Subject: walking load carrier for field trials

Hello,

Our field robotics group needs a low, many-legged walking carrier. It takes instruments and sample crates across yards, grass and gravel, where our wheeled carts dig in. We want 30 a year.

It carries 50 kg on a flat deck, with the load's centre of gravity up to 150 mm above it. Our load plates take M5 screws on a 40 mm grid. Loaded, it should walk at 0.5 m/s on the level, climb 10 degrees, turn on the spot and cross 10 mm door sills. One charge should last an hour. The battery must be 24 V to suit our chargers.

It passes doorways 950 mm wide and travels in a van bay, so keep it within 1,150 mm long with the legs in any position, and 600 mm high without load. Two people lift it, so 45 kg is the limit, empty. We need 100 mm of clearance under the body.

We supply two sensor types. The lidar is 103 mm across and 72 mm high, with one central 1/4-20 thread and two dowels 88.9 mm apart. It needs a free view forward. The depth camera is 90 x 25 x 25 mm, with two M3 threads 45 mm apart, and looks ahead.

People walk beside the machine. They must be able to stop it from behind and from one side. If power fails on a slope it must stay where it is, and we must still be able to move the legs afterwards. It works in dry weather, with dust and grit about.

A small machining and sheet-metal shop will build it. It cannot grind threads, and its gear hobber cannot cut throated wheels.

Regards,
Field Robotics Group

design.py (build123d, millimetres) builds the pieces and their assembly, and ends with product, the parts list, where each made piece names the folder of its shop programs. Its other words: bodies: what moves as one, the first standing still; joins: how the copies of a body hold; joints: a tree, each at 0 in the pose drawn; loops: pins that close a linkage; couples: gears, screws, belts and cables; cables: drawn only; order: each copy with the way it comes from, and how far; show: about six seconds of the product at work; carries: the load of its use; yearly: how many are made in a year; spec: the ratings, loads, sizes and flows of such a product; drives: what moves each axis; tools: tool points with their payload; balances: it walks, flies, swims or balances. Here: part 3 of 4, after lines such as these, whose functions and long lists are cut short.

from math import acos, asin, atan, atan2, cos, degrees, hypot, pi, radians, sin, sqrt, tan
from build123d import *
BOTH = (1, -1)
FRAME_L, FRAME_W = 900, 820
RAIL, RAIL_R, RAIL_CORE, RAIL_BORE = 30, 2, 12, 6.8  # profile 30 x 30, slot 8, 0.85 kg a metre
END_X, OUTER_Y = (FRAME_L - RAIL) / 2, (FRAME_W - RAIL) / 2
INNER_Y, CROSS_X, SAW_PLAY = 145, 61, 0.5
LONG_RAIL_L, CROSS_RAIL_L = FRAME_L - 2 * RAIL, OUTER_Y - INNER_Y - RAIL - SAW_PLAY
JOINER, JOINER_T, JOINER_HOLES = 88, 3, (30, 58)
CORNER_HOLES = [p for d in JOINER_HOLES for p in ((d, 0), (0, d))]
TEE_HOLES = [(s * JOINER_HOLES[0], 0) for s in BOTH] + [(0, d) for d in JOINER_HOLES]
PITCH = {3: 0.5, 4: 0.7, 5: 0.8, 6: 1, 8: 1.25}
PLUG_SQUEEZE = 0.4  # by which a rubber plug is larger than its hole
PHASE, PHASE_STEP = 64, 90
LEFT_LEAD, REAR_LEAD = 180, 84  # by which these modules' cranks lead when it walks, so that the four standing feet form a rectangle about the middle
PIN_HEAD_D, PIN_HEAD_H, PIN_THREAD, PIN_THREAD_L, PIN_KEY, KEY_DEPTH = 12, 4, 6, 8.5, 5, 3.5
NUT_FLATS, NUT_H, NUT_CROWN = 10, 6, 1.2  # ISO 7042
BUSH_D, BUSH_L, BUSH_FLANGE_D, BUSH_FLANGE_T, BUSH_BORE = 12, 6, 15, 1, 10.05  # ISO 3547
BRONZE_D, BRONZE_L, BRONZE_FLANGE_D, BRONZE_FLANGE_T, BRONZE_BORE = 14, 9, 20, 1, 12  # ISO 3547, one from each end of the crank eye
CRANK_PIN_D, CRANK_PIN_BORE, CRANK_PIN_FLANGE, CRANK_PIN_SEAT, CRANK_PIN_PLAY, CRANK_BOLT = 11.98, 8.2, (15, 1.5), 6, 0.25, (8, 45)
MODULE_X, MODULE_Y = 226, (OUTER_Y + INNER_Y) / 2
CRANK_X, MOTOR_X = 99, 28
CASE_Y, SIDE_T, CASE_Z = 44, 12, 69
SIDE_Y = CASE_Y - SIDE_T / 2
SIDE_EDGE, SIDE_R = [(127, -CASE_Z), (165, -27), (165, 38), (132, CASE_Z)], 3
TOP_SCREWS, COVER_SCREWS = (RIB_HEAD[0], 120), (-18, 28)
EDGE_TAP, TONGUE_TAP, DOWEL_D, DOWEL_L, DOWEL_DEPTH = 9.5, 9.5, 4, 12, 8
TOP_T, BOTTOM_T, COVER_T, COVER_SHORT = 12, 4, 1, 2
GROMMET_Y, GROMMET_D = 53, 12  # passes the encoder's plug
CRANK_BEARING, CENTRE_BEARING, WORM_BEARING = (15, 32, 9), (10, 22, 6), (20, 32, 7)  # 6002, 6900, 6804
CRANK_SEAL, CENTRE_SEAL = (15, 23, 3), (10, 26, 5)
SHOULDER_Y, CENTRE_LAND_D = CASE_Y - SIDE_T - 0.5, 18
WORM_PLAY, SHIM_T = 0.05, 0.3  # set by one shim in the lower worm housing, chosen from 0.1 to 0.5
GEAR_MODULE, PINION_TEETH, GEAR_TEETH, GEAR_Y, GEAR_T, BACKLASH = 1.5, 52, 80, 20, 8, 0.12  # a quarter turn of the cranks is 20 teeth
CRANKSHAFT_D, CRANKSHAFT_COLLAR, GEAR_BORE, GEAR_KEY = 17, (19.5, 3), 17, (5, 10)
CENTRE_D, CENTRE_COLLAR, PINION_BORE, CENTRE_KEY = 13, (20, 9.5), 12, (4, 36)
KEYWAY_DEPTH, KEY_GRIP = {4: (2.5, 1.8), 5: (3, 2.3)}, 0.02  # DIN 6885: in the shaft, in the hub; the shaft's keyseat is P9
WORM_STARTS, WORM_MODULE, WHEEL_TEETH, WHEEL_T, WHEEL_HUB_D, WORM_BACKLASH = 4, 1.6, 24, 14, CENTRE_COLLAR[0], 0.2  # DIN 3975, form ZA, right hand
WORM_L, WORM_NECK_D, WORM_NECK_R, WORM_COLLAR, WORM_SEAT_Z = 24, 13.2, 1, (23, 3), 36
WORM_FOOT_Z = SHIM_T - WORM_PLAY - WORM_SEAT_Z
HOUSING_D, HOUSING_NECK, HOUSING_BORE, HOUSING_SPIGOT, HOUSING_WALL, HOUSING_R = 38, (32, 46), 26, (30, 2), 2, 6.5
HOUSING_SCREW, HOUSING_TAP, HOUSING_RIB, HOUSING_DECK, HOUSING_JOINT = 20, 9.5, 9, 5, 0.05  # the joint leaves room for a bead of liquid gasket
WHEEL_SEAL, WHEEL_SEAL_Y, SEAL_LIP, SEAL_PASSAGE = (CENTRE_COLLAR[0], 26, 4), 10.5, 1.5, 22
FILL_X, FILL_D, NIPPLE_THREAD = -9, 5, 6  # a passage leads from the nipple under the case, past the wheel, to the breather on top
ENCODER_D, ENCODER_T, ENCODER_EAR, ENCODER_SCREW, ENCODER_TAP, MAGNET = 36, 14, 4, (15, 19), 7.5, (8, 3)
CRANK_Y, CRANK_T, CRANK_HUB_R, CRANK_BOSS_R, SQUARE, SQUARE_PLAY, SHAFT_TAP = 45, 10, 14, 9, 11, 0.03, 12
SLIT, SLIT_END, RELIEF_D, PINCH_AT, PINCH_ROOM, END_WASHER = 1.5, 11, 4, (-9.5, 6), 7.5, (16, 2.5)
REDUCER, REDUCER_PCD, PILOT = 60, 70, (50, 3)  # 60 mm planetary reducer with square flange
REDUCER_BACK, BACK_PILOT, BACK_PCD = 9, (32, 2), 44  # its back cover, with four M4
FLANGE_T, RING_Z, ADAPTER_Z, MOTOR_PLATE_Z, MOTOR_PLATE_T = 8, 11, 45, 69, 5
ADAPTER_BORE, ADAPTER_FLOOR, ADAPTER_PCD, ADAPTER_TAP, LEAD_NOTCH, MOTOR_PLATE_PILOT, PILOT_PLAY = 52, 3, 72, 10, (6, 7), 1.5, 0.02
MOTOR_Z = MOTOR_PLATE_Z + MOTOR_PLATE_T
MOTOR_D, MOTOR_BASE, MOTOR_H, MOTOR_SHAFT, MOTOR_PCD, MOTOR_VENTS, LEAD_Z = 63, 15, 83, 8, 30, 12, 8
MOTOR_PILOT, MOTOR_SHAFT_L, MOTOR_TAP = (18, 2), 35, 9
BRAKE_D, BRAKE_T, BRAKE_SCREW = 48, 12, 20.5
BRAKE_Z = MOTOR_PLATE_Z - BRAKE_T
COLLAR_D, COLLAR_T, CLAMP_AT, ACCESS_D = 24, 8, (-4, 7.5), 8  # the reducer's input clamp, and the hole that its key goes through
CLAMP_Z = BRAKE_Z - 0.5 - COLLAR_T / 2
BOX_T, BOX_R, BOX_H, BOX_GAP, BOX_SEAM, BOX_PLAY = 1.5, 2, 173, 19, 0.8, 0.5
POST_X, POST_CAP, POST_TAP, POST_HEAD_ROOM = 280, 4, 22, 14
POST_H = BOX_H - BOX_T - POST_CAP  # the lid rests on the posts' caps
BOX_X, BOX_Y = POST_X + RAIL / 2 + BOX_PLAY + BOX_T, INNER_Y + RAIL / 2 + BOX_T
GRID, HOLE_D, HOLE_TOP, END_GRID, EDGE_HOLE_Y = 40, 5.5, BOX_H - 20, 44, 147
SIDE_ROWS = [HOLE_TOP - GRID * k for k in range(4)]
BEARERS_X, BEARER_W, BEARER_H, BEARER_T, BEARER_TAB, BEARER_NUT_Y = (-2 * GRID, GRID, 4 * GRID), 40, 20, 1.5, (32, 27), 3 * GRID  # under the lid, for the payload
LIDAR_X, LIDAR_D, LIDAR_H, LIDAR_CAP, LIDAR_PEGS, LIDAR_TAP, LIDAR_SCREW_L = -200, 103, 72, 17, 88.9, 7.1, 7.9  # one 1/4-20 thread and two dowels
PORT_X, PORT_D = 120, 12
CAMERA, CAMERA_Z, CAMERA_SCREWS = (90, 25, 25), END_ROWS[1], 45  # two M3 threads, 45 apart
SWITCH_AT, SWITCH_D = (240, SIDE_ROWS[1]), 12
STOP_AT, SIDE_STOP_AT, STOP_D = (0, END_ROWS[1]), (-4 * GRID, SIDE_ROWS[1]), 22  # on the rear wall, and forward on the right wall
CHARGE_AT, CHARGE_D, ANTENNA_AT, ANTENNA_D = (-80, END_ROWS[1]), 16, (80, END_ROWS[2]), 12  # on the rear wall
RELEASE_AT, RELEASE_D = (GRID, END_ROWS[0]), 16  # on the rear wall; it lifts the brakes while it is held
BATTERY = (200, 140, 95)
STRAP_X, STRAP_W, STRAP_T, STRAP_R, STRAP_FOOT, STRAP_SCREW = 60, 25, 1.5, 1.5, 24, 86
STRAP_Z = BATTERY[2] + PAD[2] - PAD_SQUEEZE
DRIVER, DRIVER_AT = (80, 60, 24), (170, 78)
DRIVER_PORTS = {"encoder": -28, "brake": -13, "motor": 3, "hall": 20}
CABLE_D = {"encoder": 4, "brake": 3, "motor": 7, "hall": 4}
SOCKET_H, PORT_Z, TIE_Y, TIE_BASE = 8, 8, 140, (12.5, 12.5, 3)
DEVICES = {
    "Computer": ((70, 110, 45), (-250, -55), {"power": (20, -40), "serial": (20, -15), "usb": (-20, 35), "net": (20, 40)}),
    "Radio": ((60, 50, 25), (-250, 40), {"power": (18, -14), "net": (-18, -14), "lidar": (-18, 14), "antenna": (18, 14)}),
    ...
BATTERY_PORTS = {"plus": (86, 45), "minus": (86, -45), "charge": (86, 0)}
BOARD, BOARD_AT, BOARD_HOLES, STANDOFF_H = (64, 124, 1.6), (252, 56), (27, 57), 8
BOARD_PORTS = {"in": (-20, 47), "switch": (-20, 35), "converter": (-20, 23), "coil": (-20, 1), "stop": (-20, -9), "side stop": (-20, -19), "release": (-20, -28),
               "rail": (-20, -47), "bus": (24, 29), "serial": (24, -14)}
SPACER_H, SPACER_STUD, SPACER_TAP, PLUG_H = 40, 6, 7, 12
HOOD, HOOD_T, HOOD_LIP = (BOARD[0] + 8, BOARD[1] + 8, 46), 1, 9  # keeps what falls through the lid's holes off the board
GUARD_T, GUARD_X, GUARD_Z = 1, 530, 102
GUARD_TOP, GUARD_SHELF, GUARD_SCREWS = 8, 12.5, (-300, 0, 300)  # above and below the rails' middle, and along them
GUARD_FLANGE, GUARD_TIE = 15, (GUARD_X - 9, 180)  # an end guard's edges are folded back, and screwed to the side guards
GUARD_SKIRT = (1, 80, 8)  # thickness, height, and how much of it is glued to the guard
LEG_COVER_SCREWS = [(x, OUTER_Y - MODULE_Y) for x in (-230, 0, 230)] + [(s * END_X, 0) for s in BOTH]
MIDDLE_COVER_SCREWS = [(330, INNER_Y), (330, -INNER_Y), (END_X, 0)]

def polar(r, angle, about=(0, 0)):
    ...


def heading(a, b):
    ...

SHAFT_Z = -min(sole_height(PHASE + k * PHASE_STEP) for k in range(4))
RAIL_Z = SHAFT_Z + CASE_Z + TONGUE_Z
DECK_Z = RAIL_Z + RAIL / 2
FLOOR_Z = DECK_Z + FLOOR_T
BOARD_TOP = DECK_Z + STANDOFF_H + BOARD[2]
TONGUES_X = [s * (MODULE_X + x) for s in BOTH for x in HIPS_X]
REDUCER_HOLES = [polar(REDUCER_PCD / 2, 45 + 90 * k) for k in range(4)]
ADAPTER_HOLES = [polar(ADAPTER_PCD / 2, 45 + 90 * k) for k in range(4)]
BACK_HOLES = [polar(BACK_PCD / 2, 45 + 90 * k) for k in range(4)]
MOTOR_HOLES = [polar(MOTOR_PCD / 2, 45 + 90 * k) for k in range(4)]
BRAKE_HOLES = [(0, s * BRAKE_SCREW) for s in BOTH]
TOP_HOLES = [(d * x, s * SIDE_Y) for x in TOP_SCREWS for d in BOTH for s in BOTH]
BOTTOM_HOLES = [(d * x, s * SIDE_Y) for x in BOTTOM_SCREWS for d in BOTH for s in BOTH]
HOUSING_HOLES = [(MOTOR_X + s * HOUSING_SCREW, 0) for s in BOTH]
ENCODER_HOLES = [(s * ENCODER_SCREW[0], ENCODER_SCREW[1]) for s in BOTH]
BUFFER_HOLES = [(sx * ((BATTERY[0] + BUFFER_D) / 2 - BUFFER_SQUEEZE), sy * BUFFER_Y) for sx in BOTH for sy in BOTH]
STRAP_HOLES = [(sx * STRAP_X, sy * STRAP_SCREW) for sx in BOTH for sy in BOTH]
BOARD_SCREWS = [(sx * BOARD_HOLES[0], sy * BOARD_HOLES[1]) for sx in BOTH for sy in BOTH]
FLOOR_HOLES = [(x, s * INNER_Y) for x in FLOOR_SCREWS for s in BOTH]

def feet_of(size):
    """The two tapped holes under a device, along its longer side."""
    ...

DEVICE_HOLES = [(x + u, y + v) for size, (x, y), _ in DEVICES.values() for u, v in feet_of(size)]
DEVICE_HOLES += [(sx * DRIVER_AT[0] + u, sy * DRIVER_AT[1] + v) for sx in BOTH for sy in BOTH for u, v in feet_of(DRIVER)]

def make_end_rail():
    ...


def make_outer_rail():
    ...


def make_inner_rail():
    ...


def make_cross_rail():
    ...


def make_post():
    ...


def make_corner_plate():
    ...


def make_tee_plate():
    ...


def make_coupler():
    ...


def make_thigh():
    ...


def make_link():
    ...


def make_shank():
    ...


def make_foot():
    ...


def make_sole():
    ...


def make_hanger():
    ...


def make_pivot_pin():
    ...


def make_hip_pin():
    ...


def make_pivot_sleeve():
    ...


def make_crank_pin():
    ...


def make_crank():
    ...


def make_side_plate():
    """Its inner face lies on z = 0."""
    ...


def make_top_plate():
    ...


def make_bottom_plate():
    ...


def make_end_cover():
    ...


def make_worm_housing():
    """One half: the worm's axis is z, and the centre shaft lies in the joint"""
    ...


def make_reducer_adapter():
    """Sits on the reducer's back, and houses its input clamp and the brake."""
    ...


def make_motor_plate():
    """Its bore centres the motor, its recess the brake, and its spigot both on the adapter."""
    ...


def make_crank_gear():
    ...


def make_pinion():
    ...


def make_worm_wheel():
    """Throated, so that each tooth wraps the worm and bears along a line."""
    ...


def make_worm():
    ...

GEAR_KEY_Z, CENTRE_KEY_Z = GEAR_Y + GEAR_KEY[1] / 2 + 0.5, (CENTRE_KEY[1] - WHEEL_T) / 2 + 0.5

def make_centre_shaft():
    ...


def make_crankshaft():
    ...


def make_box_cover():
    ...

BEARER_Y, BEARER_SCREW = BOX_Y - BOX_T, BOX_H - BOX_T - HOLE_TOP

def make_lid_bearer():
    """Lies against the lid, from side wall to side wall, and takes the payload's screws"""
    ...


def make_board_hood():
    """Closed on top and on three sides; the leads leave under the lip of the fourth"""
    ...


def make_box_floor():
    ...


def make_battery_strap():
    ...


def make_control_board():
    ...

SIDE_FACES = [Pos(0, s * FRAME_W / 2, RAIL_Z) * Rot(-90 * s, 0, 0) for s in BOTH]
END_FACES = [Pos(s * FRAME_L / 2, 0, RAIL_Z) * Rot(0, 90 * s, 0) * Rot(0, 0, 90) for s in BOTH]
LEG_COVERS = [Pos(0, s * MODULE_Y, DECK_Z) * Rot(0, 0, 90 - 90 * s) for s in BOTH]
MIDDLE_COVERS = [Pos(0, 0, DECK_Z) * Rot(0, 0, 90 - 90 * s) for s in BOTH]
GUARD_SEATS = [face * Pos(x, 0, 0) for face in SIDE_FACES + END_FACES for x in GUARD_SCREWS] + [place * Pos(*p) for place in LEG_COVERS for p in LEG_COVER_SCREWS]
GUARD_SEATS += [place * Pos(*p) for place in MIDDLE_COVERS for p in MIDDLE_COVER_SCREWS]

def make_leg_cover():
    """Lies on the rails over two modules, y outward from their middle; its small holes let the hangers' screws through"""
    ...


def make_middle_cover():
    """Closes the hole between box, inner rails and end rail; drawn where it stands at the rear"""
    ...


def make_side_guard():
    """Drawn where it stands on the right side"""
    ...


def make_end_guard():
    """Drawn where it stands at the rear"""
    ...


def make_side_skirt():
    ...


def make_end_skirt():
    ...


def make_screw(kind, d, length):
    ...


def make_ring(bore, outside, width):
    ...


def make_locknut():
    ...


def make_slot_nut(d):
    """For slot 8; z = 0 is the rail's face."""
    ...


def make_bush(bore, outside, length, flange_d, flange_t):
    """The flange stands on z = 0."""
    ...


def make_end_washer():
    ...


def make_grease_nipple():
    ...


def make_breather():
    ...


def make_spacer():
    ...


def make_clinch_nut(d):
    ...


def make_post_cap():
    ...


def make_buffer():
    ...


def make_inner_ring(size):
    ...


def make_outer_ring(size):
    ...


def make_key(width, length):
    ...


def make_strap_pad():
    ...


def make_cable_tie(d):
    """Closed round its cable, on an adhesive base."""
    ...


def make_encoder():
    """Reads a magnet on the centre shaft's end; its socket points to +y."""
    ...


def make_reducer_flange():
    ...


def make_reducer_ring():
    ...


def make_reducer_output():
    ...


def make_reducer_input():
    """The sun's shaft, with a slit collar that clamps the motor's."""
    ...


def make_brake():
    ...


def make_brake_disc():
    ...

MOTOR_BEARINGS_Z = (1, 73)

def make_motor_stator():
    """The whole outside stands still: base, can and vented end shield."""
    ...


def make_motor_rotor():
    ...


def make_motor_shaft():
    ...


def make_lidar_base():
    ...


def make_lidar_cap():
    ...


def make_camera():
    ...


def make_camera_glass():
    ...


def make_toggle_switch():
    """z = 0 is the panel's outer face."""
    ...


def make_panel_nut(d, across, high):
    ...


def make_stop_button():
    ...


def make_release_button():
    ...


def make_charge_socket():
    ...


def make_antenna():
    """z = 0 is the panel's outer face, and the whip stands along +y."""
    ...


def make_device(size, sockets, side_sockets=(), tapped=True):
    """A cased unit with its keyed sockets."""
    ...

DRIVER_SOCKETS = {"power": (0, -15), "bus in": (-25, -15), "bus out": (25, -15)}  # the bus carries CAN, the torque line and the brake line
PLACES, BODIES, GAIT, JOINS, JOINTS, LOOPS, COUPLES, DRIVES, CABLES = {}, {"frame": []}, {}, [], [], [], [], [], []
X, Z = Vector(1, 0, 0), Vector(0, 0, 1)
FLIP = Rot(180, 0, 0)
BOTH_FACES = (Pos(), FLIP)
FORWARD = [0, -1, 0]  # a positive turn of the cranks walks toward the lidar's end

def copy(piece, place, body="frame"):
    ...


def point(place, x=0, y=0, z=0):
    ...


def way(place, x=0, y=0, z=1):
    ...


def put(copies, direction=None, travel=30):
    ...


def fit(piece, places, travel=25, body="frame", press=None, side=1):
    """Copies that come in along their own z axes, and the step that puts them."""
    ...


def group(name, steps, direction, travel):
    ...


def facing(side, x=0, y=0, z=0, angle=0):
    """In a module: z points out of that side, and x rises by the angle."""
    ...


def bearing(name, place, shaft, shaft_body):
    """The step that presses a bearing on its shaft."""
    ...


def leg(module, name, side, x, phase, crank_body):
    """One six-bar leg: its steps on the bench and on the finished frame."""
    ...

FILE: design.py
def leg_module(name, sx, sy):
    """The steps of a gear case with its gearmotor, and those of its four legs."""
    module = Pos(sx * MODULE_X, sy * MODULE_Y, SHAFT_Z) * Rot(0, 0, 90 - 90 * sx)
    up, across = [0, 0, 1], way(module, 0, -1, 0)
    body = {part: f"{name} {part}" for part in ("crank", "outer crank", "centre shaft", "worm", "rotor")}
    cranks = [(CRANK_X, body["outer crank"], PHASE), (-CRANK_X, body["crank"], PHASE + PHASE_STEP)]
    centre_angle = 180 / PINION_TEETH - (PHASE - 180) * GEAR_TEETH / PINION_TEETH
    worm_ratio = WHEEL_TEETH / WORM_STARTS
    seals = []

    def side_plate(side):
        plate = copy("Side plate", module * Pos(0, side * (CASE_Y - SIDE_T), 0) * Rot(0, 0, 90 + 90 * side) * Rot(90, 0, 0))
        for kind, seal, places in (("Crank", CRANK_SEAL, (CRANK_X, -CRANK_X)), ("Centre", CENTRE_SEAL, (0,))):
            seals.append(fit(f"{kind} seal", [module * facing(side, x, CASE_Y - seal[2]) for x in places], 20, press=plate))
        return [put(plate), *(fit("Dowel", [module * Pos(0, side * SIDE_Y, s * (CASE_Z - DOWEL_DEPTH)) * Rot(90 - 90 * s, 0, 0)], 12, press=plate) for s in BOTH)]

    def shaft(piece, kind, place, on, seat_d, key, key_z, wheels, sealed=False):
        """A shaft with its key, wheels and bearings pressed on it."""
        spindle = copy(piece, place, on)
        feather = copy(f"{piece} key", place * Pos(seat_d / 2 - KEYWAY_DEPTH[key[0]][0], 0, key_z), on)
        JOINS.append([feather, spindle, "press"])
        pressed = [fit(wheel, [place * Pos(0, 0, z)], 60, on, spindle) for wheel, z in wheels]
        rings = [fit("Wheel seal", [place * turn * Pos(0, 0, WHEEL_SEAL_Y)], 40) for turn in BOTH_FACES if sealed]
        bearings = [bearing(kind, place * turn * Pos(0, 0, SHOULDER_Y), spindle, on) for turn in BOTH_FACES]
        return spindle, [step["put"][0] for step in pressed], [put(spindle), put(feather, way(place, 1, 0, 0), 10), pressed[0], *rings, *pressed[1:], *bearings]

    # the three shafts between the side plates; the rigging pins stand in the first plate until the pinion meshes
    steps, far_side, spindles, gears = side_plate(1), side_plate(-1), {}, {}
    for x, on, angle in cranks:
        spindles[on], (gears[on],), built = shaft("Crankshaft", "Crank", module * facing(1, x, angle=angle), on, GEAR_BORE, GEAR_KEY, GEAR_KEY_Z, [("Crank gear", GEAR_Y)])
        steps += group(on, built, across, 60)
    spindle, (wheel, pinion), built = shaft("Centre shaft", "Centre", module * facing(1, angle=centre_angle), body["centre shaft"], PINION_BORE, CENTRE_KEY, CENTRE_KEY_Z,
                                            [("Worm wheel", 0), ("Pinion", GEAR_Y)], sealed=True)
    steps += group(body["centre shaft"], built, across, 90) + group(f"{name} side", far_side, across, 30) + seals

    # the encoder, outside the grease, on the case's right side
    sensor = module * facing(sx, 0, CASE_Y, angle=90 + 90 * sx)
    encoder = [copy("Encoder", sensor), copy("Encoder hub", sensor * Pos(0, 0, 1), body["centre shaft"])]
    JOINS.append([encoder[1], spindle, "glue"])
    steps += [put(encoder, way(sensor), 20), fit("Cap screw M3x10", [sensor * Pos(*p, ENCODER_EAR) for p in ENCODER_HOLES])]

    # the worm between the halves of its housing; the lower one comes off with the bottom plate to change the shim
    axis = module * Pos(MOTOR_X, 0, 0)
    worm_turn = Rot(0, 0, -worm_ratio * centre_angle)
    worm, lower = copy("Worm", axis * worm_turn, body["worm"]), axis * Pos(0, 0, WORM_FOOT_Z) * FLIP
    halves = [fit("Worm housing", [axis * turn], side=-1) for turn in BOTH_FACES]
    built = [put(worm), *(bearing("Worm", place, worm, body["worm"]) for place in (axis * Pos(0, 0, WORM_SEAT_Z), lower))]
    steps += [{"group": body["worm"], "steps": built}, {"put": ["@" + body["worm"]], "path": [way(module, 12, 0, 0), [0, 0, 130]]}]
    under = module * Pos(0, 0, -CASE_Z - BOTTOM_T)
    built = [put(copy("Bottom plate", module * Pos(0, 0, -CASE_Z))), halves[1], fit("Button screw M4x12", [under * Pos(*p) * FLIP for p in HOUSING_HOLES]),
             fit("Grease nipple", [under * Pos(FILL_X, 0) * FLIP], 12), fit("Worm shim", [lower * Pos(0, 0, WORM_BEARING[2])], 50, side=-1)]
    steps += [*group(f"{name} bottom", built, [0, 0, -1], 80), fit("Button screw M4x12", [under * Pos(*p) * FLIP for p in BOTTOM_HOLES])]

    # the reducer on the top plate, its adapter, and on that the motor plate with motor and brake
    deck, level = axis * Pos(0, 0, CASE_Z + TOP_T), lambda z: axis * Pos(0, 0, CASE_Z + TOP_T + z)
    stator, rotor = copy("Motor stator", level(MOTOR_Z)), copy("Motor rotor", level(MOTOR_Z), body["rotor"])
    motor_shaft = copy("Motor shaft", level(MOTOR_Z), body["rotor"])
    motor = [stator, rotor, motor_shaft, *(copy("Motor bearing", level(MOTOR_Z + z)) for z in MOTOR_BEARINGS_Z)]
    brake = [copy("Brake", level(BRAKE_Z)), copy("Brake disc", level(BRAKE_Z), body["rotor"])]
    output, sun = copy("Reducer output", deck * worm_turn, body["worm"]), copy("Reducer input", deck, body["rotor"])
    reducer = [copy("Reducer flange", deck), copy("Reducer ring", level(RING_Z)), output, sun]
    JOINS.extend([[brake[1], motor_shaft, "glue"], [sun, motor_shaft, "clamp"]])  # the brake's hub is keyed on the shaft's flat, and set with retaining compound
    powered = [put(copy("Motor plate", level(MOTOR_PLATE_Z))), put(motor, up, 45), fit("Sunk screw M4x12", [level(MOTOR_PLATE_Z) * Pos(*p) * FLIP for p in MOTOR_HOLES]),
               put(brake, [0, 0, -1], 35), fit("Cap screw M3x16", [level(BRAKE_Z) * Pos(*p) * FLIP for p in BRAKE_HOLES])]
    top, grommet = copy("Top plate", module * Pos(0, 0, CASE_Z)), module * Pos(0, sx * GROMMET_Y, CASE_Z + TOP_T)
    built = [put(top), halves[0], fit("Sunk screw M4x12", [module * Pos(*p, CASE_Z + HOUSING_DECK) for p in HOUSING_HOLES]), fit("Breather", [module * Pos(FILL_X, 0, CASE_Z + TOP_T)], 12)]
    adapter, from_side = fit("Reducer adapter", [level(ADAPTER_Z)]), lambda x: level(CLAMP_Z) * Pos(x, CLAMP_AT[1]) * Rot(0, -90, 0)
    steps += [*group(f"{name} top", built, up, 80), fit("Cap screw M4x20", [module * Pos(*p, CASE_Z + TOP_T) for p in TOP_HOLES]), fit("Grommet", [grommet], 12, press=top),
              put(reducer, up, 40), fit("Reducer bolt", [level(FLANGE_T) * Pos(*p) for p in REDUCER_HOLES], 70),
              adapter, fit("Cap screw M4x10", [level(ADAPTER_Z + ADAPTER_FLOOR) * Pos(*p) for p in BACK_HOLES], 40),
              *group(f"{name} motor", powered, up, 40), fit("Sunk screw M3x12", [level(MOTOR_Z) * Pos(*p) for p in ADAPTER_HOLES], 100),
              fit("Cap screw M4x12", [from_side(CLAMP_AT[0])], 45, body["rotor"]), fit("Access plug", [from_side(-REDUCER / 2)], 10, press=adapter["put"][0])]
    for end in (module, module * Rot(0, 0, 180)):
        steps += [put(copy("End cover", end), way(end, 1, 0, 0), 80),
                  fit("Button screw M4x8", [end * Pos(SIDE_EDGE[1][0] + COVER_T, s * SIDE_Y, z) * Rot(0, 90, 0) for s in BOTH for z in COVER_SCREWS], 12)]

    for part, at, axis_way in (("crank", point(module, -CRANK_X), FORWARD), ("outer crank", point(module, CRANK_X), FORWARD), ("centre shaft", point(module), FORWARD),
                               ("worm", point(axis), up), ("rotor", point(level(MOTOR_Z)), up)):
        JOINTS.append({"name": body[part], "type": "hinge", "on": "frame", "moves": body[part], "at": at, "axis": axis_way})
    COUPLES.extend([
        {"follows": body["centre shaft"], "drive": body["crank"], "ratio": -GEAR_TEETH / PINION_TEETH, "between": [pinion, gears[body["crank"]]]},
        {"follows": body["outer crank"], "drive": body["centre shaft"], "ratio": -PINION_TEETH / GEAR_TEETH, "between": [gears[body["outer crank"]], pinion]},
        {"follows": body["worm"], "drive": body["centre shaft"], "ratio": -sx * worm_ratio, "between": [worm, wheel]},
        {"follows": body["rotor"], "drive": body["worm"], "ratio": 4, "between": [sun, output], "unit": True}])
    # The motor's 0.75 N m rated and 1.1 peak at 4800 rpm, through 36.9 to 1 at 75%; a turn of the cranks walks 372 mm.
    # The driver turns the cranks by the encoder's angle, faster where a foot is slow, so that the body moves evenly:
    # 0.62 m/s asks 90 to 126 rpm (4650 at the motor), and 0.4 N m at most for the rotor's inertia.
    # With the payload the cranks ask 4 N m rms on the level, 3 more on a slope of 10 degrees,
    # and 8, 14 or 18 N m rms to turn on the spot at a friction of 0.6, 1 or 1.4.
    # At the rated torque the worm wheel bears 13 N m, a mean pressure of 340 MPa by DIN 3996, where CuSn12Ni stands 520 against a ground worm.
    # The worm does not lock itself; the brake holds 22 N m at the cranks.
    DRIVES.append({"joint": body["crank"], "by": [stator, rotor], "rated": 20, "peak": 30, "speed": 780, "brake": True})
    GAIT[body["crank"]] = LEFT_LEAD * (sy < 0) + REAR_LEAD * (sx > 0)

    # cranks and legs, a quarter turn apart
    legs = []
    for side in BOTH:
        for x, on, angle in cranks:
            phase = angle + 90 - 90 * side
            hub = module * facing(side, x, CRANK_Y, angle=phase)
            crank = fit("Crank", [hub], 15, on)
            JOINS.append([crank["put"][0], spindles[on], "clamp"])
            steps += [crank, fit("Crank washer", [hub * Pos(0, 0, CRANK_T)], 10, on), fit("Crank screw", [hub * Pos(0, 0, CRANK_T + END_WASHER[1])], 15, on),
                      fit("Pinch screw", [hub * Pos(*PINCH_AT, CRANK_T / 2) * Rot(-90, 0, 0)], 22, on)]
            legs += leg(module, f"{name} {'outside' if side * sx * sy > 0 else 'inside'} {'end' if x > 0 else 'middle'}", side, x, phase, on)

    # motor, Hall, brake and encoder cables, under the box's wall to the driver
    port = lambda kind: sx * DRIVER_AT[0] + sy * DRIVER_PORTS[kind]
    inward, back, low = [0, -sy, 0], [-sx, 0, 0], FLOOR_Z + PORT_Z
    run_in = lambda kind: [([port(kind), sy * (BOX_Y + 14), low], inward), ([port(kind), sy * (DRIVER_AT[1] + DRIVER[1] / 2 + SOCKET_H), low], inward)]
    for kind, dy, z, reach in (("motor", 3.5, MOTOR_Z + LEAD_Z, MOTOR_D / 2 + 1), ("hall", -4, MOTOR_Z + LEAD_Z, MOTOR_D / 2 + 1), ("brake", 0, MOTOR_PLATE_Z - 4, BRAKE_D / 2)):
        x, y, z = point(level(z), -reach)
        cable(CABLE_D[kind], [([x, y + sx * dy, z], back), ([x - sx * 12, y + sx * dy, z], back), ([port(kind), y - sy * 42, (z + low) / 2], [0, -sy * 0.7, -0.7]), *run_in(kind)])
    x, y, z = point(grommet)
    toward = heading((x, y), (port("encoder"), sy * (BOX_Y + 45)))
    cable(CABLE_D["encoder"], [(point(sensor, 0, ENCODER_D / 2 + SOCKET_H, GROMMET_Y - CASE_Y), up), ([x, y, z - TOP_T], up), ([x, y, z + 1.5], up),
                               ([*polar(18, toward, (x, y)), low], [*polar(1, toward), 0]), *run_in("encoder")])
    return steps, legs


def cable(d, through, finish="black rubber"):
    CABLES.append({"d": d, "finish": finish, "through": [["frame", [round(v, 2) for v in at], list(heads)] for at, heads in through]})


def slotted(rail_copy, along, nuts, travel):
    """A rail with its slot nuts slid in from one end."""
    return [put(rail_copy), *(put([copy(piece, place) for place in places], along, travel) for piece, places in nuts if places)]


def frame():
    """Rails, joining plates, the four modules and, with the frame on trestles, their legs."""
    top, under = Pos(0, 0, DECK_Z), Pos(0, 0, DECK_Z - RAIL)
    plates = {"inner": [], "outer": [], "under": []}
    for sx in BOTH:
        for sy in BOTH:
            corner = Pos(sx * END_X, sy * OUTER_Y) * Rot(0, 0, heading((0, 0), (-sx, -sy)) - 45)
            tee = Pos(sx * CROSS_X, sy * OUTER_Y) * Rot(0, 0, 90 + 90 * sy)
            plates["inner"] += [("Tee plate", top * Pos(sx * END_X, sy * INNER_Y) * Rot(0, 0, 90 * sx)), ("Tee plate", top * Pos(sx * CROSS_X, sy * INNER_Y) * Rot(0, 0, 90 - 90 * sy))]
            plates["outer"] += [("Corner plate", top * corner), ("Tee plate", top * tee)]
            plates["under"] += [("Corner plate", under * corner * Rot(0, 0, 90) * FLIP), ("Tee plate", under * tee * Rot(0, 180, 0))]
    holes = {key: [place * Pos(*p) for piece, place in some for p in (CORNER_HOLES if piece == "Corner plate" else TEE_HOLES)] for key, some in plates.items()}
    seats = [place for some in holes.values() for place in some] + [top * Pos(*p) for p in FLOOR_HOLES] + GUARD_SEATS

    def rail_with_nuts(piece, x, y, angle, length):
        place = Pos(x, y, RAIL_Z) * Rot(0, 0, angle)
        spots = [(place.inverse() * seat).position for seat in seats]
        nuts = [place * Pos(p.X, 0, p.Z) * Rot(0 if p.Z > 0 else 180, 0, 0) for p in spots if abs(p.Y) < 1 and abs(p.X) < length / 2]
        nuts += [place * Pos(p.X, p.Y, 0) * Rot(-90 if p.Y > 0 else 90, 0, 0) for p in spots
                 if abs(p.Z) < 1 and abs(abs(p.Y) - RAIL / 2) < 1 and abs(p.X) < length / 2]  # for the guards
        name = copy(piece, place)
        return name, slotted(name, way(place, 1, 0, 0), [("Slot nut M5", nuts)], length)

    def screwed(key):
        return [fit(piece, [place for kind, place in plates[key] if kind == piece], 10) for piece in sorted({kind for kind, _ in plates[key]})] + [
            fit("Frame screw", [place * Pos(0, 0, JOINER_T) for place in holes[key]], 15)]

    def tongue_screws(rail_y, side):
        return fit("Tongue screw", [Pos(x, rail_y + side * RAIL_CORE / 2, RAIL_Z) * Rot(-90 * side, 0, 0) for x in TONGUES_X], 30)

    steps = rail_with_nuts("End rail", -END_X, 0, 90, FRAME_W)[1]
    for sy in BOTH:
        steps += group(*rail_with_nuts("Inner rail", 0, sy * INNER_Y, 0, LONG_RAIL_L), [0, 0, 1], 40)
    steps += group(*rail_with_nuts("End rail", END_X, 0, 90, FRAME_W), [1, 0, 0], 20)
    for sx in BOTH:
        for sy in BOTH:
            steps += group(*rail_with_nuts("Cross rail", sx * CROSS_X, sy * MODULE_Y, 90, CROSS_RAIL_L), [0, sy, 0], 20)
    steps, legs = steps + screwed("inner"), []
    for sy, hand in ((-1, "left"), (1, "right")):
        for sx, end in ((-1, "front"), (1, "rear")):
            case, its_legs = leg_module(f"{end} {hand}", sx, sy)
            steps += group(f"{end} {hand} module", case, [0, sy, 0], 270)
            legs += its_legs
        steps += [tongue_screws(sy * INNER_Y, -sy), *group(*rail_with_nuts("Outer rail", 0, sy * OUTER_Y, 0, LONG_RAIL_L), [0, sy, 0], 40), tongue_screws(sy * OUTER_Y, sy)]
    return steps + screwed("outer") + screwed("under") + legs

def guards():
    """The covers above the legs, then the end guards, and the side guards that close the corners."""
    steps = [fit("Leg cover", LEG_COVERS, 160), fit("Guard screw", [place * Pos(*p, GUARD_T) for place in LEG_COVERS for p in LEG_COVER_SCREWS])]
    steps += [fit("Middle cover", MIDDLE_COVERS), fit("Guard screw", [place * Pos(*p, GUARD_T) for place in MIDDLE_COVERS for p in MIDDLE_COVER_SCREWS])]
    lower = Pos(0, 0, GUARD_Z + GUARD_SKIRT[2] - GUARD_SKIRT[1] / 2 - RAIL_Z)
    for kind, faces, reach in (("End", END_FACES, GUARD_X - FRAME_L / 2), ("Side", SIDE_FACES, GUARD_T)):
        for s, face in zip(BOTH, faces):
            guard, rubber = copy(f"{kind} guard", Rot(0, 0, 90 - 90 * s)), copy(f"{kind} skirt", lower * face * Pos(0, 0, reach))
            JOINS.append([rubber, guard, "glue"])
            built = [put(guard), put(rubber, way(face), 20)]
            if kind == "End":
                built += [fit("Clinch nut", [Pos(s * GUARD_TIE[0], v * (FRAME_W / 2 - GUARD_T), GUARD_TIE[1]) * Rot(90 * v, 0, 0)], 8, press=guard) for v in BOTH]
            steps += [*group(guard, built, way(face), 60), fit("Guard screw", [face * Pos(x, 0, GUARD_T) for x in GUARD_SCREWS])]
            if kind == "Side":
                steps.append(fit("Button screw M4x8", [Pos(e * GUARD_TIE[0], s * (FRAME_W / 2 + GUARD_T), GUARD_TIE[1]) * Rot(-90 * s, 0, 0) for e in BOTH], 12))
    return steps


def on_wall(end, y, z):
    """On an end wall of the box, z pointing out."""
    return Pos(end * BOX_X, y, DECK_Z + z) * Rot(0, 90 * end, 0) * Rot(0, 0, 90)


def on_side(side, x, z):
    return Pos(x, side * BOX_Y, DECK_Z + z) * Rot(-90 * side, 0, 0)


def driver_place(sx, sy):
    return Pos(sx * DRIVER_AT[0], sy * DRIVER_AT[1], FLOOR_Z) * Rot(0, 0, 90 - 90 * sy)


def box():
    """The floor with its equipment, the posts, and the cover with its sensors and switches."""
    up, on_floor, below = [0, 0, 1], lambda x, y, z=0: Pos(x, y, FLOOR_Z + z), lambda x, y: Pos(x, y, DECK_Z) * FLIP
    floor = copy("Box floor", Pos(0, 0, DECK_Z))
    board, hood = [(BOARD_AT[0] + x, BOARD_AT[1] + y) for x, y in BOARD_SCREWS], BOARD_TOP + SPACER_H + HOOD_T
    equipped = [put(floor), fit("Clinch nut", [below(*p) for p in STRAP_HOLES], 8, press=floor), fit("Standoff", [Pos(*p, DECK_Z) for p in board], 12, press=floor, side=-1),
                *(fit(name, [on_floor(*at)], 40) for name, (_, at, _) in DEVICES.items()), fit("Motor driver", [driver_place(sx, sy) for sx in BOTH for sy in BOTH]),
                fit("Battery buffer", [on_floor(*p) for p in BUFFER_HOLES]), fit("Button screw M4x8", [below(*p) for p in DEVICE_HOLES + BUFFER_HOLES], 15),
                fit("Control board", [Pos(*BOARD_AT, DECK_Z + STANDOFF_H)]), fit("Hood spacer", [Pos(*p, BOARD_TOP) for p in board], 10),
                fit("Board hood", [Pos(*BOARD_AT, hood)], HOOD[2]), fit("Button screw M3x6", [Pos(*p, hood) for p in board], 10)]
    for kind, d in CABLE_D.items():
        equipped.append(fit(f"Cable tie D{d}", [on_floor(sx * DRIVER_AT[0] + sy * DRIVER_PORTS[kind], sy * TIE_Y) for sx in BOTH for sy in BOTH], 15))
        JOINS.extend([tie, floor, "glue"] for tie in equipped[-1]["put"])  # the base is stuck down, and the tie is closed when the cable is in
    steps = [*group("floor", equipped, up, 60), fit("Frame screw", [on_floor(*p) for p in FLOOR_HOLES], 15), fit("Battery", [on_floor(0, 0)], 60)]
    for s in BOTH:
        strap, pad = copy("Battery strap", on_floor(s * STRAP_X, 0)), copy("Strap pad", on_floor(s * STRAP_X, 0, STRAP_Z))
        JOINS.append([pad, strap, "glue"])
        steps += group(strap, [put(strap), put(pad, [0, 0, -1], 10)], up, 110)
    steps.append(fit("Button screw M4x8", [on_floor(*p, STRAP_T) for p in STRAP_HOLES], 12))
    rows = (SIDE_ROWS[0], SIDE_ROWS[-1])
    for sx in BOTH:
        for sy in BOTH:
            post = copy("Box post", Pos(sx * POST_X, sy * INNER_Y, DECK_Z))
            nuts = [on_side(sy, sx * POST_X, z) * Pos(0, 0, -BOX_T) * Rot(0, 0, 90) for z in rows]
            cap = fit("Post cap", [Pos(sx * POST_X, sy * INNER_Y, DECK_Z + POST_H)], 12, press=post)
            steps += group(post, [*slotted(post, up, [("Slot nut M4", nuts)], POST_H), cap], up, 20)
    steps.append(fit("Post screw", [Pos(sx * POST_X, sy * INNER_Y, RAIL_Z - RAIL_CORE / 2) * FLIP for sx in BOTH for sy in BOTH], 50))

    lidar, camera, switch = Pos(LIDAR_X, 0, DECK_Z + BOX_H), on_wall(-1, 0, CAMERA_Z), on_side(-1, *SWITCH_AT)
    charge, antenna, release, inside = on_wall(1, *CHARGE_AT), on_wall(1, *ANTENNA_AT), on_wall(1, *RELEASE_AT), Pos(0, 0, -BOX_T) * FLIP
    shell = copy("Box cover", Pos(0, 0, DECK_Z))
    cover = [put(shell)]
    for x in BEARERS_X:
        place = Pos(x, 0, DECK_Z + BOX_H - BOX_T)
        bearer = copy("Lid bearer", place)
        nuts = [fit("Clinch nut M5", [place * Pos(0, s * BEARER_NUT_Y, -BEARER_T) * FLIP for s in BOTH], 8, press=bearer),
                *(fit("Clinch nut", [place * Pos(0, s * (BEARER_Y - BEARER_T), -BEARER_SCREW) * Rot(90 * s, 0, 0)], 8, press=bearer) for s in BOTH)]
        cover += group(bearer, [put(bearer), *nuts], [0, 0, -1], BOX_H)
    cover += [fit("Cover screw", [on_side(s, x, HOLE_TOP) for x in BEARERS_X], 12) for s in BOTH]
    for stop in (on_wall(1, *STOP_AT), on_side(1, *SIDE_STOP_AT)):
        cover += [fit("Stop button", [stop], 45), fit("Stop button nut", [stop * inside], 45)]
    cover += [fit("Lid grommet", [Pos(-PORT_X, 0, DECK_Z + BOX_H)], 10, press=shell),
              put([copy("Lidar base", lidar), copy("Lidar window", lidar * Pos(0, 0, LIDAR_CAP)), copy("Lidar cap", lidar * Pos(0, 0, LIDAR_H - LIDAR_CAP + 2))], up, 20),
              fit("Lidar screw", [lidar * inside], 15), put([copy("Camera", camera), copy("Camera glass", camera * Pos(0, 0, CAMERA[2] - 1.5))], way(camera), 20),
              fit("Button screw M3x6", [camera * Pos(s * CAMERA_SCREWS / 2, 0) * inside for s in BOTH], 10),
              fit("Main switch", [switch], 40, side=-1), fit("Switch nut", [switch], 30), fit("Antenna", [antenna], 20), fit("Switch nut", [antenna * inside], 20),
              fit("Charging socket", [charge], 20), fit("Socket nut", [charge * inside], 20), fit("Release button", [release], 30), fit("Socket nut", [release * inside], 25)]
    steps += group("cover", cover, up, BOX_H + 10)
    return steps + [fit("Cover screw", [on_side(sy, sx * POST_X, z) for sx in BOTH for z in rows], 12) for sy in BOTH]


def wiring():
    """The cables in the box: each rises from its socket, crosses above the equipment and comes down into the next."""
    up, down, out, r = [0, 0, 1], [0, 0, -1], [-1, 0, 0], 16
    reverse = lambda lead: [(at, [-v for v in heads]) for at, heads in lead[::-1]]

    def socket(device, name):
        size, (x, y), sockets = DEVICES.get(device, (BATTERY, (0, 0), BATTERY_PORTS))
        return [(Vector(x + sockets[name][0], y + sockets[name][1], FLOOR_Z + size[2] + SOCKET_H), up)]

    def board(name, aside=0):
        """From a socket of the board, out under the hood's lip, and up again."""
        x, y, z, lip = BOARD_AT[0] + BOARD_PORTS[name][0], BOARD_AT[1] + BOARD_PORTS[name][1] + aside, BOARD_TOP + PLUG_H, BOARD_AT[0] - HOOD[0] / 2
        return [(Vector(x, y, BOARD_TOP), up), (Vector(x, y, z), up), *((Vector(at, y, z + r), out) for at in sorted({x - r, lip}, reverse=True)), (Vector(lip - r, y, z + 2 * r), up)]

    def arch(d, start, end, height, finish="black rubber"):
        a, b = start[-1][0], end[-1][0]
        along = Vector(b.X - a.X, b.Y - a.Y, 0)
        r, along, z = min(along.length / 2, max(4 * d, 18)), along.normalized(), FLOOR_Z + height
        crown = [Vector(a.X, a.Y, z) + along * r, Vector(b.X, b.Y, z) - along * r]
        rise, fall = ([(Vector(p.X, p.Y, z - r), heads)] * (z - r > p.Z + 3) for p, heads in ((a, up), (b, down)))
        cable(d, [*start, *rise, *((p, along) for p in crown[:1 + ((crown[0] - crown[1]).length > 3)]), *fall, *reverse(end)], finish)

    def drop(d, lead, end, finish="black rubber"):
        """From a part on the cover, down into a socket."""
        cable(d, [*lead, (end[-1][0] + Z * 14, down), *reverse(end)], finish)

    drivers = [{name: [(Vector(point(driver_place(sx, sy), *p, DRIVER[2] + SOCKET_H)), up)] for name, p in DRIVER_SOCKETS.items()} for sx, sy in ((1, 1), (-1, 1), (-1, -1), (1, -1))]
    red = "red rubber"
    arch(7, socket("Battery", "plus"), socket("Main fuse", "in"), 131, red)
    arch(7, socket("Main fuse", "out"), socket("Contactor", "in"), 87, red)
    arch(7, socket("Contactor", "out"), socket("Fuse block", "plus"), 84, red)
    arch(7, socket("Battery", "minus"), socket("Fuse block", "minus"), 144)
    for k, (driver, height) in enumerate(zip(drivers, (98, 120, 112, 74))):
        arch(6, socket("Fuse block", (1, 0, 2, 3)[k]), driver["power"], height)
    arch(5, socket("Fuse block", "chopper"), socket("Brake chopper", "rail"), 66)
    arch(3, socket("Fuse block", "board"), board("in", -2), 130)
    arch(3, socket("Main fuse", "switch"), board("in", 2), 158, red)
    arch(3, board("rail"), socket("Fuse block", "rail"), 75, red)
    arch(4, board("coil"), socket("Contactor", "coil"), 109)
    arch(4, board("converter"), socket("Converter", "in"), 138)
    for name, device in (("computer", "Computer"), ("radio", "Radio"), ("lidar", "Lidar box")):
        arch(4, socket("Converter", name), socket(device, "power"), 80)
    arch(5, board("bus"), drivers[0]["bus in"], 78)
    for (a, b), height in zip(zip(drivers, drivers[1:]), (126, 116, 126)):
        arch(5, a["bus out"], b["bus in"], height)
    arch(4, board("serial"), socket("Computer", "serial"), 138)
    arch(5, socket("Computer", "net"), socket("Radio", "net"), 134)
    arch(5, socket("Lidar box", "net"), socket("Radio", "lidar"), 84)

    # The leads of the parts on the cover each lie in a loop, so that the cover lifts 40 clear of the posts before they are unplugged.
    lid, high = DECK_Z + BOX_H, FLOOR_Z + 140
    behind = lambda place, depth: [(point(place, z=-depth), way(place, z=-1)), (point(place, z=-depth - 8), way(place, z=-1))]
    loop = lambda z, *bends: [([x, y, z], [*polar(1, angle), 0]) for x, y, angle in bends]
    through_lid = [([LIDAR_X + LIDAR_D / 2 + 7, 0, lid + 9], [1, 0, 0]), ([-PORT_X, 0, lid - 0.5], [0.5, 0, -0.87])]
    drop(5, [*through_lid, *loop(high, (-95, 22, 70), (-45, 92, 60), (-60, 126, 170), (-150, 120, 190), (-215, 100, 200))], socket("Lidar box", "lidar"))
    drop(4, [*behind(on_wall(-1, 0, CAMERA_Z), 0), *loop(DECK_Z + CAMERA_Z, (-175, 0, 0), (-155, -20, -90), (-175, -40, 180), (-245, -27, 165))], socket("Computer", "usb"))
    drop(4, [*behind(on_side(-1, *SWITCH_AT), BOX_T + 20), *loop(DECK_Z + 104, (260, -108, 0)), *loop(DECK_Z + 88, (284, -84, 90), (284, 20, 90)),
             *loop(DECK_Z + 98, (262, 110, 130), (226, 116, 210))], board("switch"), red)
    drop(4, [*behind(on_wall(1, *STOP_AT), 38), *loop(DECK_Z + STOP_AT[1], (140, 0, 180), (122, 18, 90), (140, 36, 0), (176, 43, 12))], board("stop"))
    drop(4, [*behind(on_side(1, *SIDE_STOP_AT), 38), *loop(DECK_Z + SIDE_STOP_AT[1], (-140, 95, 0), (-60, 115, 0), (190, 118, 0), (232, 80, -90), (218, 42, -150))], board("side stop"))
    drop(3, [*behind(on_wall(1, *RELEASE_AT), 22), *loop(DECK_Z + RELEASE_AT[1], (232, 40, 180), (212, 60, 90), (212, 100, 90), (232, 120, 0)),
             *loop(DECK_Z + 122, (262, 96, -90), (252, 50, -110), (222, 28, 180))], board("release"))
    drop(5, [*behind(on_wall(1, *CHARGE_AT), 16), *loop(high - 3, (205, -112, 190), (150, -115, 180), (118, -80, 90), (102, -16, 135))], socket("Battery", "charge"))
    drop(3, [*behind(on_wall(1, *ANTENNA_AT), 14), *loop(DECK_Z + 90, (215, 112, 170), (100, 106, 180), (-100, 104, 180), (-205, 66, 205))], socket("Radio", "antenna"))


ORDER = frame() + guards() + box()
wiring()

# name: kind, thread, length, finish
SCREWS = {"Frame screw": ("ISO7380", 5, 10, "blackened steel"), "Guard screw": ("ISO7380", 5, 8, "blackened steel"), "Tongue screw": ("ISO4762", 4, 20, "blackened steel"), "Post screw": ("ISO4762", 8, 40, "blackened steel"),
          "Cover screw": ("ISO7380", 4, 8, "blackened steel"), "Crank screw": ("ISO10642", 4, 12, "blackened steel"), "Pinch screw": ("ISO4762", 4, 16, "blackened steel"),
          "Reducer bolt": ("ISO4762", 5, 16, "blackened steel"), "Foot screw": ("ISO10642", 4, 16, "stainless steel"), "Crank bolt": ("ISO4762", *CRANK_BOLT, "zinc steel"),
          **{f"Sunk screw M{d}x12": ("ISO10642", d, 12, "stainless steel") for d in (3, 4)},
          **{f"Cap screw M{d}x{length}": ("ISO4762", d, length, "stainless steel") for d, length in ((3, 10), (3, 16), (4, 10), (4, 12), (4, 20))},
          **{f"Button screw M{d}x{length}": ("ISO7380", d, length, "stainless steel") for d, length in ((3, 6), (4, 8), (4, 12))}}


def copies(piece, shape=None):
    if shape is None:
        shape = make_screw(*SCREWS[piece][:3]) if piece in SCREWS else make_device(DEVICES[piece][0], DEVICES[piece][2].values())
    return [place * shape for place in PLACES[piece]]


if __name__ == "__main__":
    assembly = Compound(children=[
        *copies("End rail", make_end_rail()),  # End rail
        *copies("Outer rail", make_outer_rail()),  # Outer rail
        *copies("Inner rail", make_inner_rail()),  # Inner rail
        *copies("Cross rail", make_cross_rail()),  # Cross rail
        *copies("Corner plate", make_corner_plate()),  # Corner plate
        *copies("Tee plate", make_tee_plate()),  # Tee plate
        *copies("Top plate", make_top_plate()),  # Top plate
        *copies("Side plate", make_side_plate()),  # Side plate
        *copies("Bottom plate", make_bottom_plate()),  # Bottom plate
        *copies("End cover", make_end_cover()),  # End cover
        *copies("Worm housing", make_worm_housing()),  # Worm housing
        *copies("Reducer adapter", make_reducer_adapter()),  # Reducer adapter
        *copies("Motor plate", make_motor_plate()),  # Motor plate
        *copies("Pinion", make_pinion()),  # Pinion
        *copies("Crank gear", make_crank_gear()),  # Crank gear
        *copies("Centre shaft", make_centre_shaft()),  # Centre shaft
        *copies("Crankshaft", make_crankshaft()),  # Crankshaft
        *copies("Crank", make_crank()),  # Crank
        *copies("Crank pin", make_crank_pin()),  # Crank pin
        *copies("Coupler", make_coupler()),  # Coupler
        *copies("Thigh", make_thigh()),  # Thigh
        *copies("Link", make_link()),  # Link
        *copies("Shank", make_shank()),  # Shank
        *copies("Foot", make_foot()),  # Foot
        *copies("Sole", make_sole()),  # Sole
        *copies("Hip hanger", make_hanger()),  # Hip hanger
        *copies("Pivot pin", make_pivot_pin()),  # Pivot pin
        *copies("Hip pin", make_hip_pin()),  # Hip pin
        *copies("Pivot sleeve", make_pivot_sleeve()),  # Pivot sleeve
        *copies("Box post", make_post()),  # Box post
        *copies("Box floor", make_box_floor()),  # Box floor
        *copies("Box cover", make_box_cover()),  # Box cover
        *copies("Lid bearer", make_lid_bearer()),  # Lid bearer
        *copies("Battery strap", make_battery_strap()),  # Battery strap
        *copies("Control board", make_control_board()),  # Control board
        *copies("Board hood", make_board_hood()),  # Board hood
        *copies("Leg cover", make_leg_cover()),  # Leg cover
        *copies("Middle cover", make_middle_cover()),  # Middle cover
        *copies("End guard", make_end_guard()),  # End guard
        *copies("Side guard", make_side_guard()),  # Side guard
        *copies("End skirt", make_end_skirt()),  # End skirt
        *copies("Side skirt", make_side_skirt()),  # Side skirt
        *copies("Motor stator", make_motor_stator()),  # Motor stator
        *copies("Motor rotor", make_motor_rotor()),  # Motor rotor
        *copies("Motor shaft", make_motor_shaft()),  # Motor shaft
        *copies("Motor bearing", make_ring(MOTOR_SHAFT + 0.04, 19, 6)),  # Motor bearing
        *copies("Brake", make_brake()),  # Brake
        *copies("Brake disc", make_brake_disc()),  # Brake disc
        *copies("Reducer flange", make_reducer_flange()),  # Reducer flange
        *copies("Reducer ring", make_reducer_ring()),  # Reducer ring
        *copies("Reducer output", make_reducer_output()),  # Reducer output
        *copies("Reducer input", make_reducer_input()),  # Reducer input
        *copies("Worm", make_worm()),  # Worm
        *copies("Worm wheel", make_worm_wheel()),  # Worm wheel
        *copies("Encoder", make_encoder()),  # Encoder
        *copies("Encoder hub", make_ring(0, *MAGNET)),  # Encoder hub
        *copies("Crank bearing outer", make_outer_ring(CRANK_BEARING)),  # Crank bearing outer
        *copies("Crank bearing inner", make_inner_ring(CRANK_BEARING)),  # Crank bearing inner
        *copies("Centre bearing outer", make_outer_ring(CENTRE_BEARING)),  # Centre bearing outer
        *copies("Centre bearing inner", make_inner_ring(CENTRE_BEARING)),  # Centre bearing inner
        *copies("Worm bearing outer", make_outer_ring(WORM_BEARING)),  # Worm bearing outer
        *copies("Worm bearing inner", make_inner_ring(WORM_BEARING)),  # Worm bearing inner
        *copies("Worm shim", make_ring(HOUSING_BORE, WORM_BEARING[1] - 0.2, SHIM_T)),  # Worm shim
        *copies("Crank seal", make_ring(*CRANK_SEAL)),  # Crank seal
        *copies("Centre seal", make_ring(*CENTRE_SEAL)),  # Centre seal
        *copies("Wheel seal", make_ring(*WHEEL_SEAL)),  # Wheel seal
        *copies("Grease nipple", make_grease_nipple()),  # Grease nipple
        *copies("Breather", make_breather()),  # Breather
        *copies("Crankshaft key", make_key(*GEAR_KEY)),  # Crankshaft key
        *copies("Centre shaft key", make_key(*CENTRE_KEY)),  # Centre shaft key
        *copies("Dowel", make_ring(0, DOWEL_D, DOWEL_L)),  # Dowel
        *copies("Grommet", make_bush(4.2, GROMMET_D, TOP_T + 1.5, GROMMET_D + 3, 1.5)),  # Grommet
        *copies("Lid grommet", make_bush(8, PORT_D, 3, PORT_D + 3, 1)),  # Lid grommet
        *copies("Access plug", make_bush(0, ACCESS_D + PLUG_SQUEEZE, 4, ACCESS_D + 2, 1)),  # Access plug
        *copies("Post cap", make_post_cap()),  # Post cap
        *copies("Cable tie D3", make_cable_tie(3)),  # Cable tie D3
        *copies("Cable tie D4", make_cable_tie(4)),  # Cable tie D4
        *copies("Cable tie D7", make_cable_tie(7)),  # Cable tie D7
        *copies("Strap pad", make_strap_pad()),  # Strap pad
        *copies("Battery buffer", make_buffer()),  # Battery buffer
        *copies("Pivot bush", make_bush(BUSH_BORE, BUSH_D + 0.04, BUSH_L, BUSH_FLANGE_D, BUSH_FLANGE_T)),  # Pivot bush
        *copies("Crank bush", make_bush(BRONZE_BORE + 0.01, BRONZE_D + 0.04, BRONZE_L, BRONZE_FLANGE_D, BRONZE_FLANGE_T)),  # Crank bush
        *copies("Locknut", make_locknut()),  # Locknut
        *copies("Crank washer", make_end_washer()),  # Crank washer
        *copies("Slot nut M5", make_slot_nut(5)),  # Slot nut M5
        *copies("Slot nut M4", make_slot_nut(4)),  # Slot nut M4
        *copies("Clinch nut", make_clinch_nut(4)),  # Clinch nut
        *copies("Clinch nut M5", make_clinch_nut(5)),  # Clinch nut M5
        *copies("Standoff", make_ring(3, 4.2, STANDOFF_H)),  # Standoff
        *copies("Hood spacer", make_spacer()),  # Hood spacer
        *copies("Lidar base", make_lidar_base()),  # Lidar base
        *copies("Lidar window", make_ring(0, LIDAR_D - 3, LIDAR_H - 2 * LIDAR_CAP + 2)),  # Lidar window
        *copies("Lidar cap", make_lidar_cap()),  # Lidar cap
        *copies("Lidar screw", make_screw("ISO7380", 6.35, LIDAR_SCREW_L)),  # Lidar screw
        *copies("Camera", make_camera()),  # Camera
        *copies("Camera glass", make_camera_glass()),  # Camera glass
        *copies("Main switch", make_toggle_switch()),  # Main switch
        *copies("Switch nut", make_panel_nut(SWITCH_D, 17, 4)),  # Switch nut
        *copies("Stop button", make_stop_button()),  # Stop button
        *copies("Stop button nut", make_panel_nut(STOP_D, 27, 5)),  # Stop button nut
        *copies("Release button", make_release_button()),  # Release button
        *copies("Charging socket", make_charge_socket()),  # Charging socket
        *copies("Socket nut", make_panel_nut(CHARGE_D, 19, 3)),  # Socket nut
        *copies("Antenna", make_antenna()),  # Antenna
        *copies("Battery", make_device(BATTERY, BATTERY_PORTS.values(), tapped=False)),  # Battery
        *copies("Motor driver", make_device(DRIVER, DRIVER_SOCKETS.values(), DRIVER_PORTS.values())),  # Motor driver
        *copies("Computer"),  # Computer
        *copies("Radio"),  # Radio
        *copies("Lidar box"),  # Lidar box
        *copies("Converter"),  # Converter
        *copies("Contactor"),  # Contactor
        *copies("Main fuse"),  # Main fuse
        *copies("Fuse block"),  # Fuse block
        *copies("Brake chopper"),  # Brake chopper
        *copies("Frame screw"),  # Frame screw
        *copies("Guard screw"),  # Guard screw
        *copies("Tongue screw"),  # Tongue screw
        *copies("Post screw"),  # Post screw
        *copies("Cover screw"),  # Cover screw
        *copies("Crank screw"),  # Crank screw
        *copies("Crank bolt"),  # Crank bolt
        *copies("Pinch screw"),  # Pinch screw
        *copies("Foot screw"),  # Foot screw
        *copies("Sunk screw M3x12"),  # Sunk screw M3x12
        *copies("Sunk screw M4x12"),  # Sunk screw M4x12
        *copies("Cap screw M3x10"),  # Cap screw M3x10
        *copies("Cap screw M3x16"),  # Cap screw M3x16
        *copies("Cap screw M4x10"),  # Cap screw M4x10
        *copies("Cap screw M4x12"),  # Cap screw M4x12
        *copies("Cap screw M4x20"),  # Cap screw M4x20
        *copies("Reducer bolt"),  # Reducer bolt
        *copies("Button screw M3x6"),  # Button screw M3x6
        *copies("Button screw M4x8"),  # Button screw M4x8
        *copies("Button screw M4x12"),  # Button screw M4x12
    ])


def thread(d, start, end, male=False, pitch=None):
    return {"male": male, "d": d, "pitch": pitch or PITCH[d], "from": list(start), "to": list(end)}


def made(names, material, finish, **more):
    return {name: {"folder": name.lower().replace(" ", "_"), "material": material, "finish": finish, **more} for name in names}


def bought(name, finish, material, grams, *threads):
    return {"bought": name, "finish": finish, "material": material, "grams": grams, **({"threads": list(threads)} if threads else {})}


def cased(name, size, finish, grams, material="aluminium"):
    return bought(name, finish, material, grams, *(thread(4, (*p, 0), (*p, 9)) for p in feet_of(size)))


BLACK, DARK, YELLOW = "#141414 paint", "#2e2e30 paint", "#f5c814 paint"
MOTOR = "brushless motor 63 mm in a vented housing, 24 V 375 W, 4800 rpm, with Hall sensors and a hexagon socket in the shaft's end"
GEARBOX = "planetary gearbox 60 mm, 4:1, with clamp hub for an 8 mm shaft, without motor adapter"
BRAKE = "spring-applied brake 24 V 7 W, 0.6 N m"
ENCODER = "magnetic multi-turn absolute encoder 5 V, 14 bit, sealed, with its shaft-end magnet"
LIDAR = "16-line lidar 12 V 8 W"
DEPTH_CAMERA = "USB depth camera 5 V 3 W"

product = {
    "name": "Sixteen-legged walking carrier",
    "yearly": 30,
    "pieces": {
        **made(["End rail", "Outer rail", "Inner rail", "Cross rail", "Box post"], "aluminium 6063-T6", "#141414 anodised"),
        **made(["Corner plate", "Tee plate"], "aluminium 6061-T6", "#77736e anodised"),
        **made(["Top plate", "Side plate", "Bottom plate", "Worm housing", "Motor plate", "Foot"], "aluminium 6061-T6", "aluminium"),
        **made(["Coupler", "Thigh", "Link", "Shank", "Hip hanger"], "aluminium 7075-T6", "aluminium"),
        **made(["Reducer adapter"], "aluminium 6061-T6", "#2e2e30 anodised"),
        **made(["End cover", "Battery strap", "Lid bearer", "Board hood", "Leg cover", "Middle cover", "End guard", "Side guard"], "aluminium 5052-H32", "aluminium"),
        **made(["Box floor", "Box cover"], "aluminium 5052-H32", YELLOW),
        **made(["Pinion", "Crank gear"], "case-hardening steel 16MnCr5", "steel"),
        **made(["Centre shaft", "Crankshaft"], "alloy steel 42CrMo4", "steel"),
        **made(["Crank"], "alloy steel 42CrMo4", "zinc steel"),
        **made(["Crank pin", "Pivot pin", "Hip pin", "Pivot sleeve"], "stainless steel 420", "stainless steel"),
        **made(["Sole"], "rubber NBR", "#c9b93c rubber"),
        **made(["End skirt", "Side skirt"], "rubber NBR", "black rubber"),
        **made(["Control board"], "FR4", "green plastic"),
        "Motor stator": bought(MOTOR, DARK, "steel", 510, *(thread(4, (*p, 0), (*p, MOTOR_TAP)) for p in MOTOR_HOLES)),
        "Motor rotor": bought(MOTOR, "steel", "steel", 250),
        "Motor shaft": bought(MOTOR, "steel", "steel", 45),
        "Motor bearing": bought(MOTOR, "steel", "steel", 7),
        "Brake": bought(BRAKE, "zinc steel", "steel", 95),
        "Brake disc": bought(BRAKE, "blackened steel", "steel", 20),
        "Reducer flange": bought(GEARBOX, DARK, "aluminium", 170),
        "Reducer ring": bought(GEARBOX, "steel", "steel", 260, *(thread(4, (*p, ADAPTER_Z - RING_Z), (*p, ADAPTER_Z - RING_Z - REDUCER_BACK + 0.5)) for p in BACK_HOLES)),
        "Reducer output": bought(GEARBOX, "steel", "steel", 330),
        "Reducer input": bought(GEARBOX, "steel", "steel", 40, thread(4, (0.5, CLAMP_AT[1], CLAMP_Z), (9, CLAMP_AT[1], CLAMP_Z))),
        # Worm and wheel come from the gear maker as a matched pair, for a centre distance of 28.
        "Worm": bought("worm shaft DIN 3975, module 1.6, 4 starts, 16MnCr5, case-hardened, flanks and seats ground, hollow input 14 H7", "steel", "steel", 178),
        "Worm wheel": bought("throated worm wheel DIN 3975, module 1.6, 24 teeth, for 4 starts, CuSn12Ni, bore 12 H7 with keyway", "bronze", "phosphor bronze", 158),
        "Encoder": bought(ENCODER, "black plastic", "PA6", 20),
        "Encoder hub": bought(ENCODER, "steel", "steel", 1.2),
        **{f"{kind} bearing {ring}": {"bought": f"BEARING {number}"} for kind, number in (("Crank", 6002), ("Centre", 6900), ("Worm", 6804)) for ring in ("outer", "inner")},
        "Worm shim": bought("bearing shim ring 26x32x0.3", "steel", "steel", 0.6),
        "Crank seal": bought("shaft seal 15x23x3", "black rubber", "rubber NBR", 1.5),
        "Centre seal": bought("shaft seal 10x26x5", "black rubber", "rubber NBR", 3),
        "Wheel seal": bought("shaft seal 20x26x4", "black rubber", "rubber NBR", 1.8),
        "Grease nipple": bought("grease nipple DIN 71412 A M6x1, short thread", "zinc steel", "steel", 2.5, thread(NIPPLE_THREAD, (0, 0, 0), (0, 0, -BOTTOM_T), True)),
        "Breather": bought("sintered bronze breather M6x1", "brass", "brass", 2.5, thread(NIPPLE_THREAD, (0, 0, 0), (0, 0, -BOTTOM_T), True)),
        "Crankshaft key": bought("parallel key DIN 6885 A 5x5x10", "steel", "steel", 1.8),
        "Centre shaft key": bought("parallel key DIN 6885 A 4x4x36", "steel", "steel", 4.4),
        "Dowel": {"bought": f"ISO2338 {DOWEL_D}x{DOWEL_L}"},
        "Grommet": bought("split cable grommet 4 mm for a 12 mm hole", "black rubber", "rubber NBR", 1.2),
        "Lid grommet": bought("cable grommet 8 mm for a 12 mm hole", "black rubber", "rubber NBR", 0.5),
        **{f"Cable tie D{d}": bought(f"cable tie 2.5 mm on an adhesive base, closed to {d} mm", "black plastic", "PA6", 0.6) for d in sorted(set(CABLE_D.values()))},
        "Access plug": bought("rubber blanking plug for an 8 mm hole", "black rubber", "rubber NBR", 0.3),
        "Post cap": bought("rubber end cap for profile 30 x 30", "black rubber", "rubber NBR", 4.5),
        "Strap pad": bought("self-adhesive cellular rubber strip 25 x 6", "black rubber", "foam", 4),
        "Battery buffer": bought("rubber buffer 15 x 15 with an M4 insert", "black rubber", "rubber NR", 5, thread(4, (0, 0, 0), (0, 0, 9))),
        "Pivot bush": bought("flanged polymer plain bearing 10x12x6, flange 15, for 80 MPa", "black plastic", "PA6-GF30", 0.4),
        "Crank bush": bought("flanged plain bearing 12x14x9, PTFE on bronze, for 140 MPa", "brass", "phosphor bronze", 4.2),
        "Locknut": bought("all-metal prevailing-torque hexagon nut M6, ISO 7042, class 8", "zinc steel", "steel", 2.4, thread(PIN_THREAD, (0, 0, 0), (0, 0, NUT_H))),
        "Crank washer": bought("countersunk end washer 16 x 2.5 for M4", "zinc steel", "steel", 3.2),
        **{f"Slot nut M{d}": bought(f"sprung slot nut M{d} for slot 8", "blackened steel", "steel", 6, thread(d, (0, 0, -0.8), (0, 0, -7.8))) for d in (4, 5)},
        "Clinch nut": {"bought": "CLINCH M4"},
        "Clinch nut M5": {"bought": "CLINCH M5"},
        "Standoff": {"bought": f"STANDOFF M3x{STANDOFF_H}"},
        "Hood spacer": bought(f"hexagon spacer M3x{SPACER_H}, male and female", "aluminium", "aluminium", 2.8, thread(3, (0, 0, 0), (0, 0, -SPACER_STUD), True),
                              thread(3, (0, 0, SPACER_H), (0, 0, SPACER_H - SPACER_TAP))),
        "Lidar base": bought(LIDAR, "#3a3a3c paint", "aluminium", 330, thread(6.35, (0, 0, 0), (0, 0, LIDAR_TAP), pitch=1.27)),
        "Lidar window": bought(LIDAR, "#1f6fd0 plastic", "PC", 380),
        "Lidar cap": bought(LIDAR, "#3a3a3c paint", "aluminium", 120),
        "Lidar screw": bought("button head socket screw 1/4-20 x 5/16", "stainless steel", "stainless steel", 4, thread(6.35, (0, 0, 0), (0, 0, -LIDAR_SCREW_L), True, 1.27)),
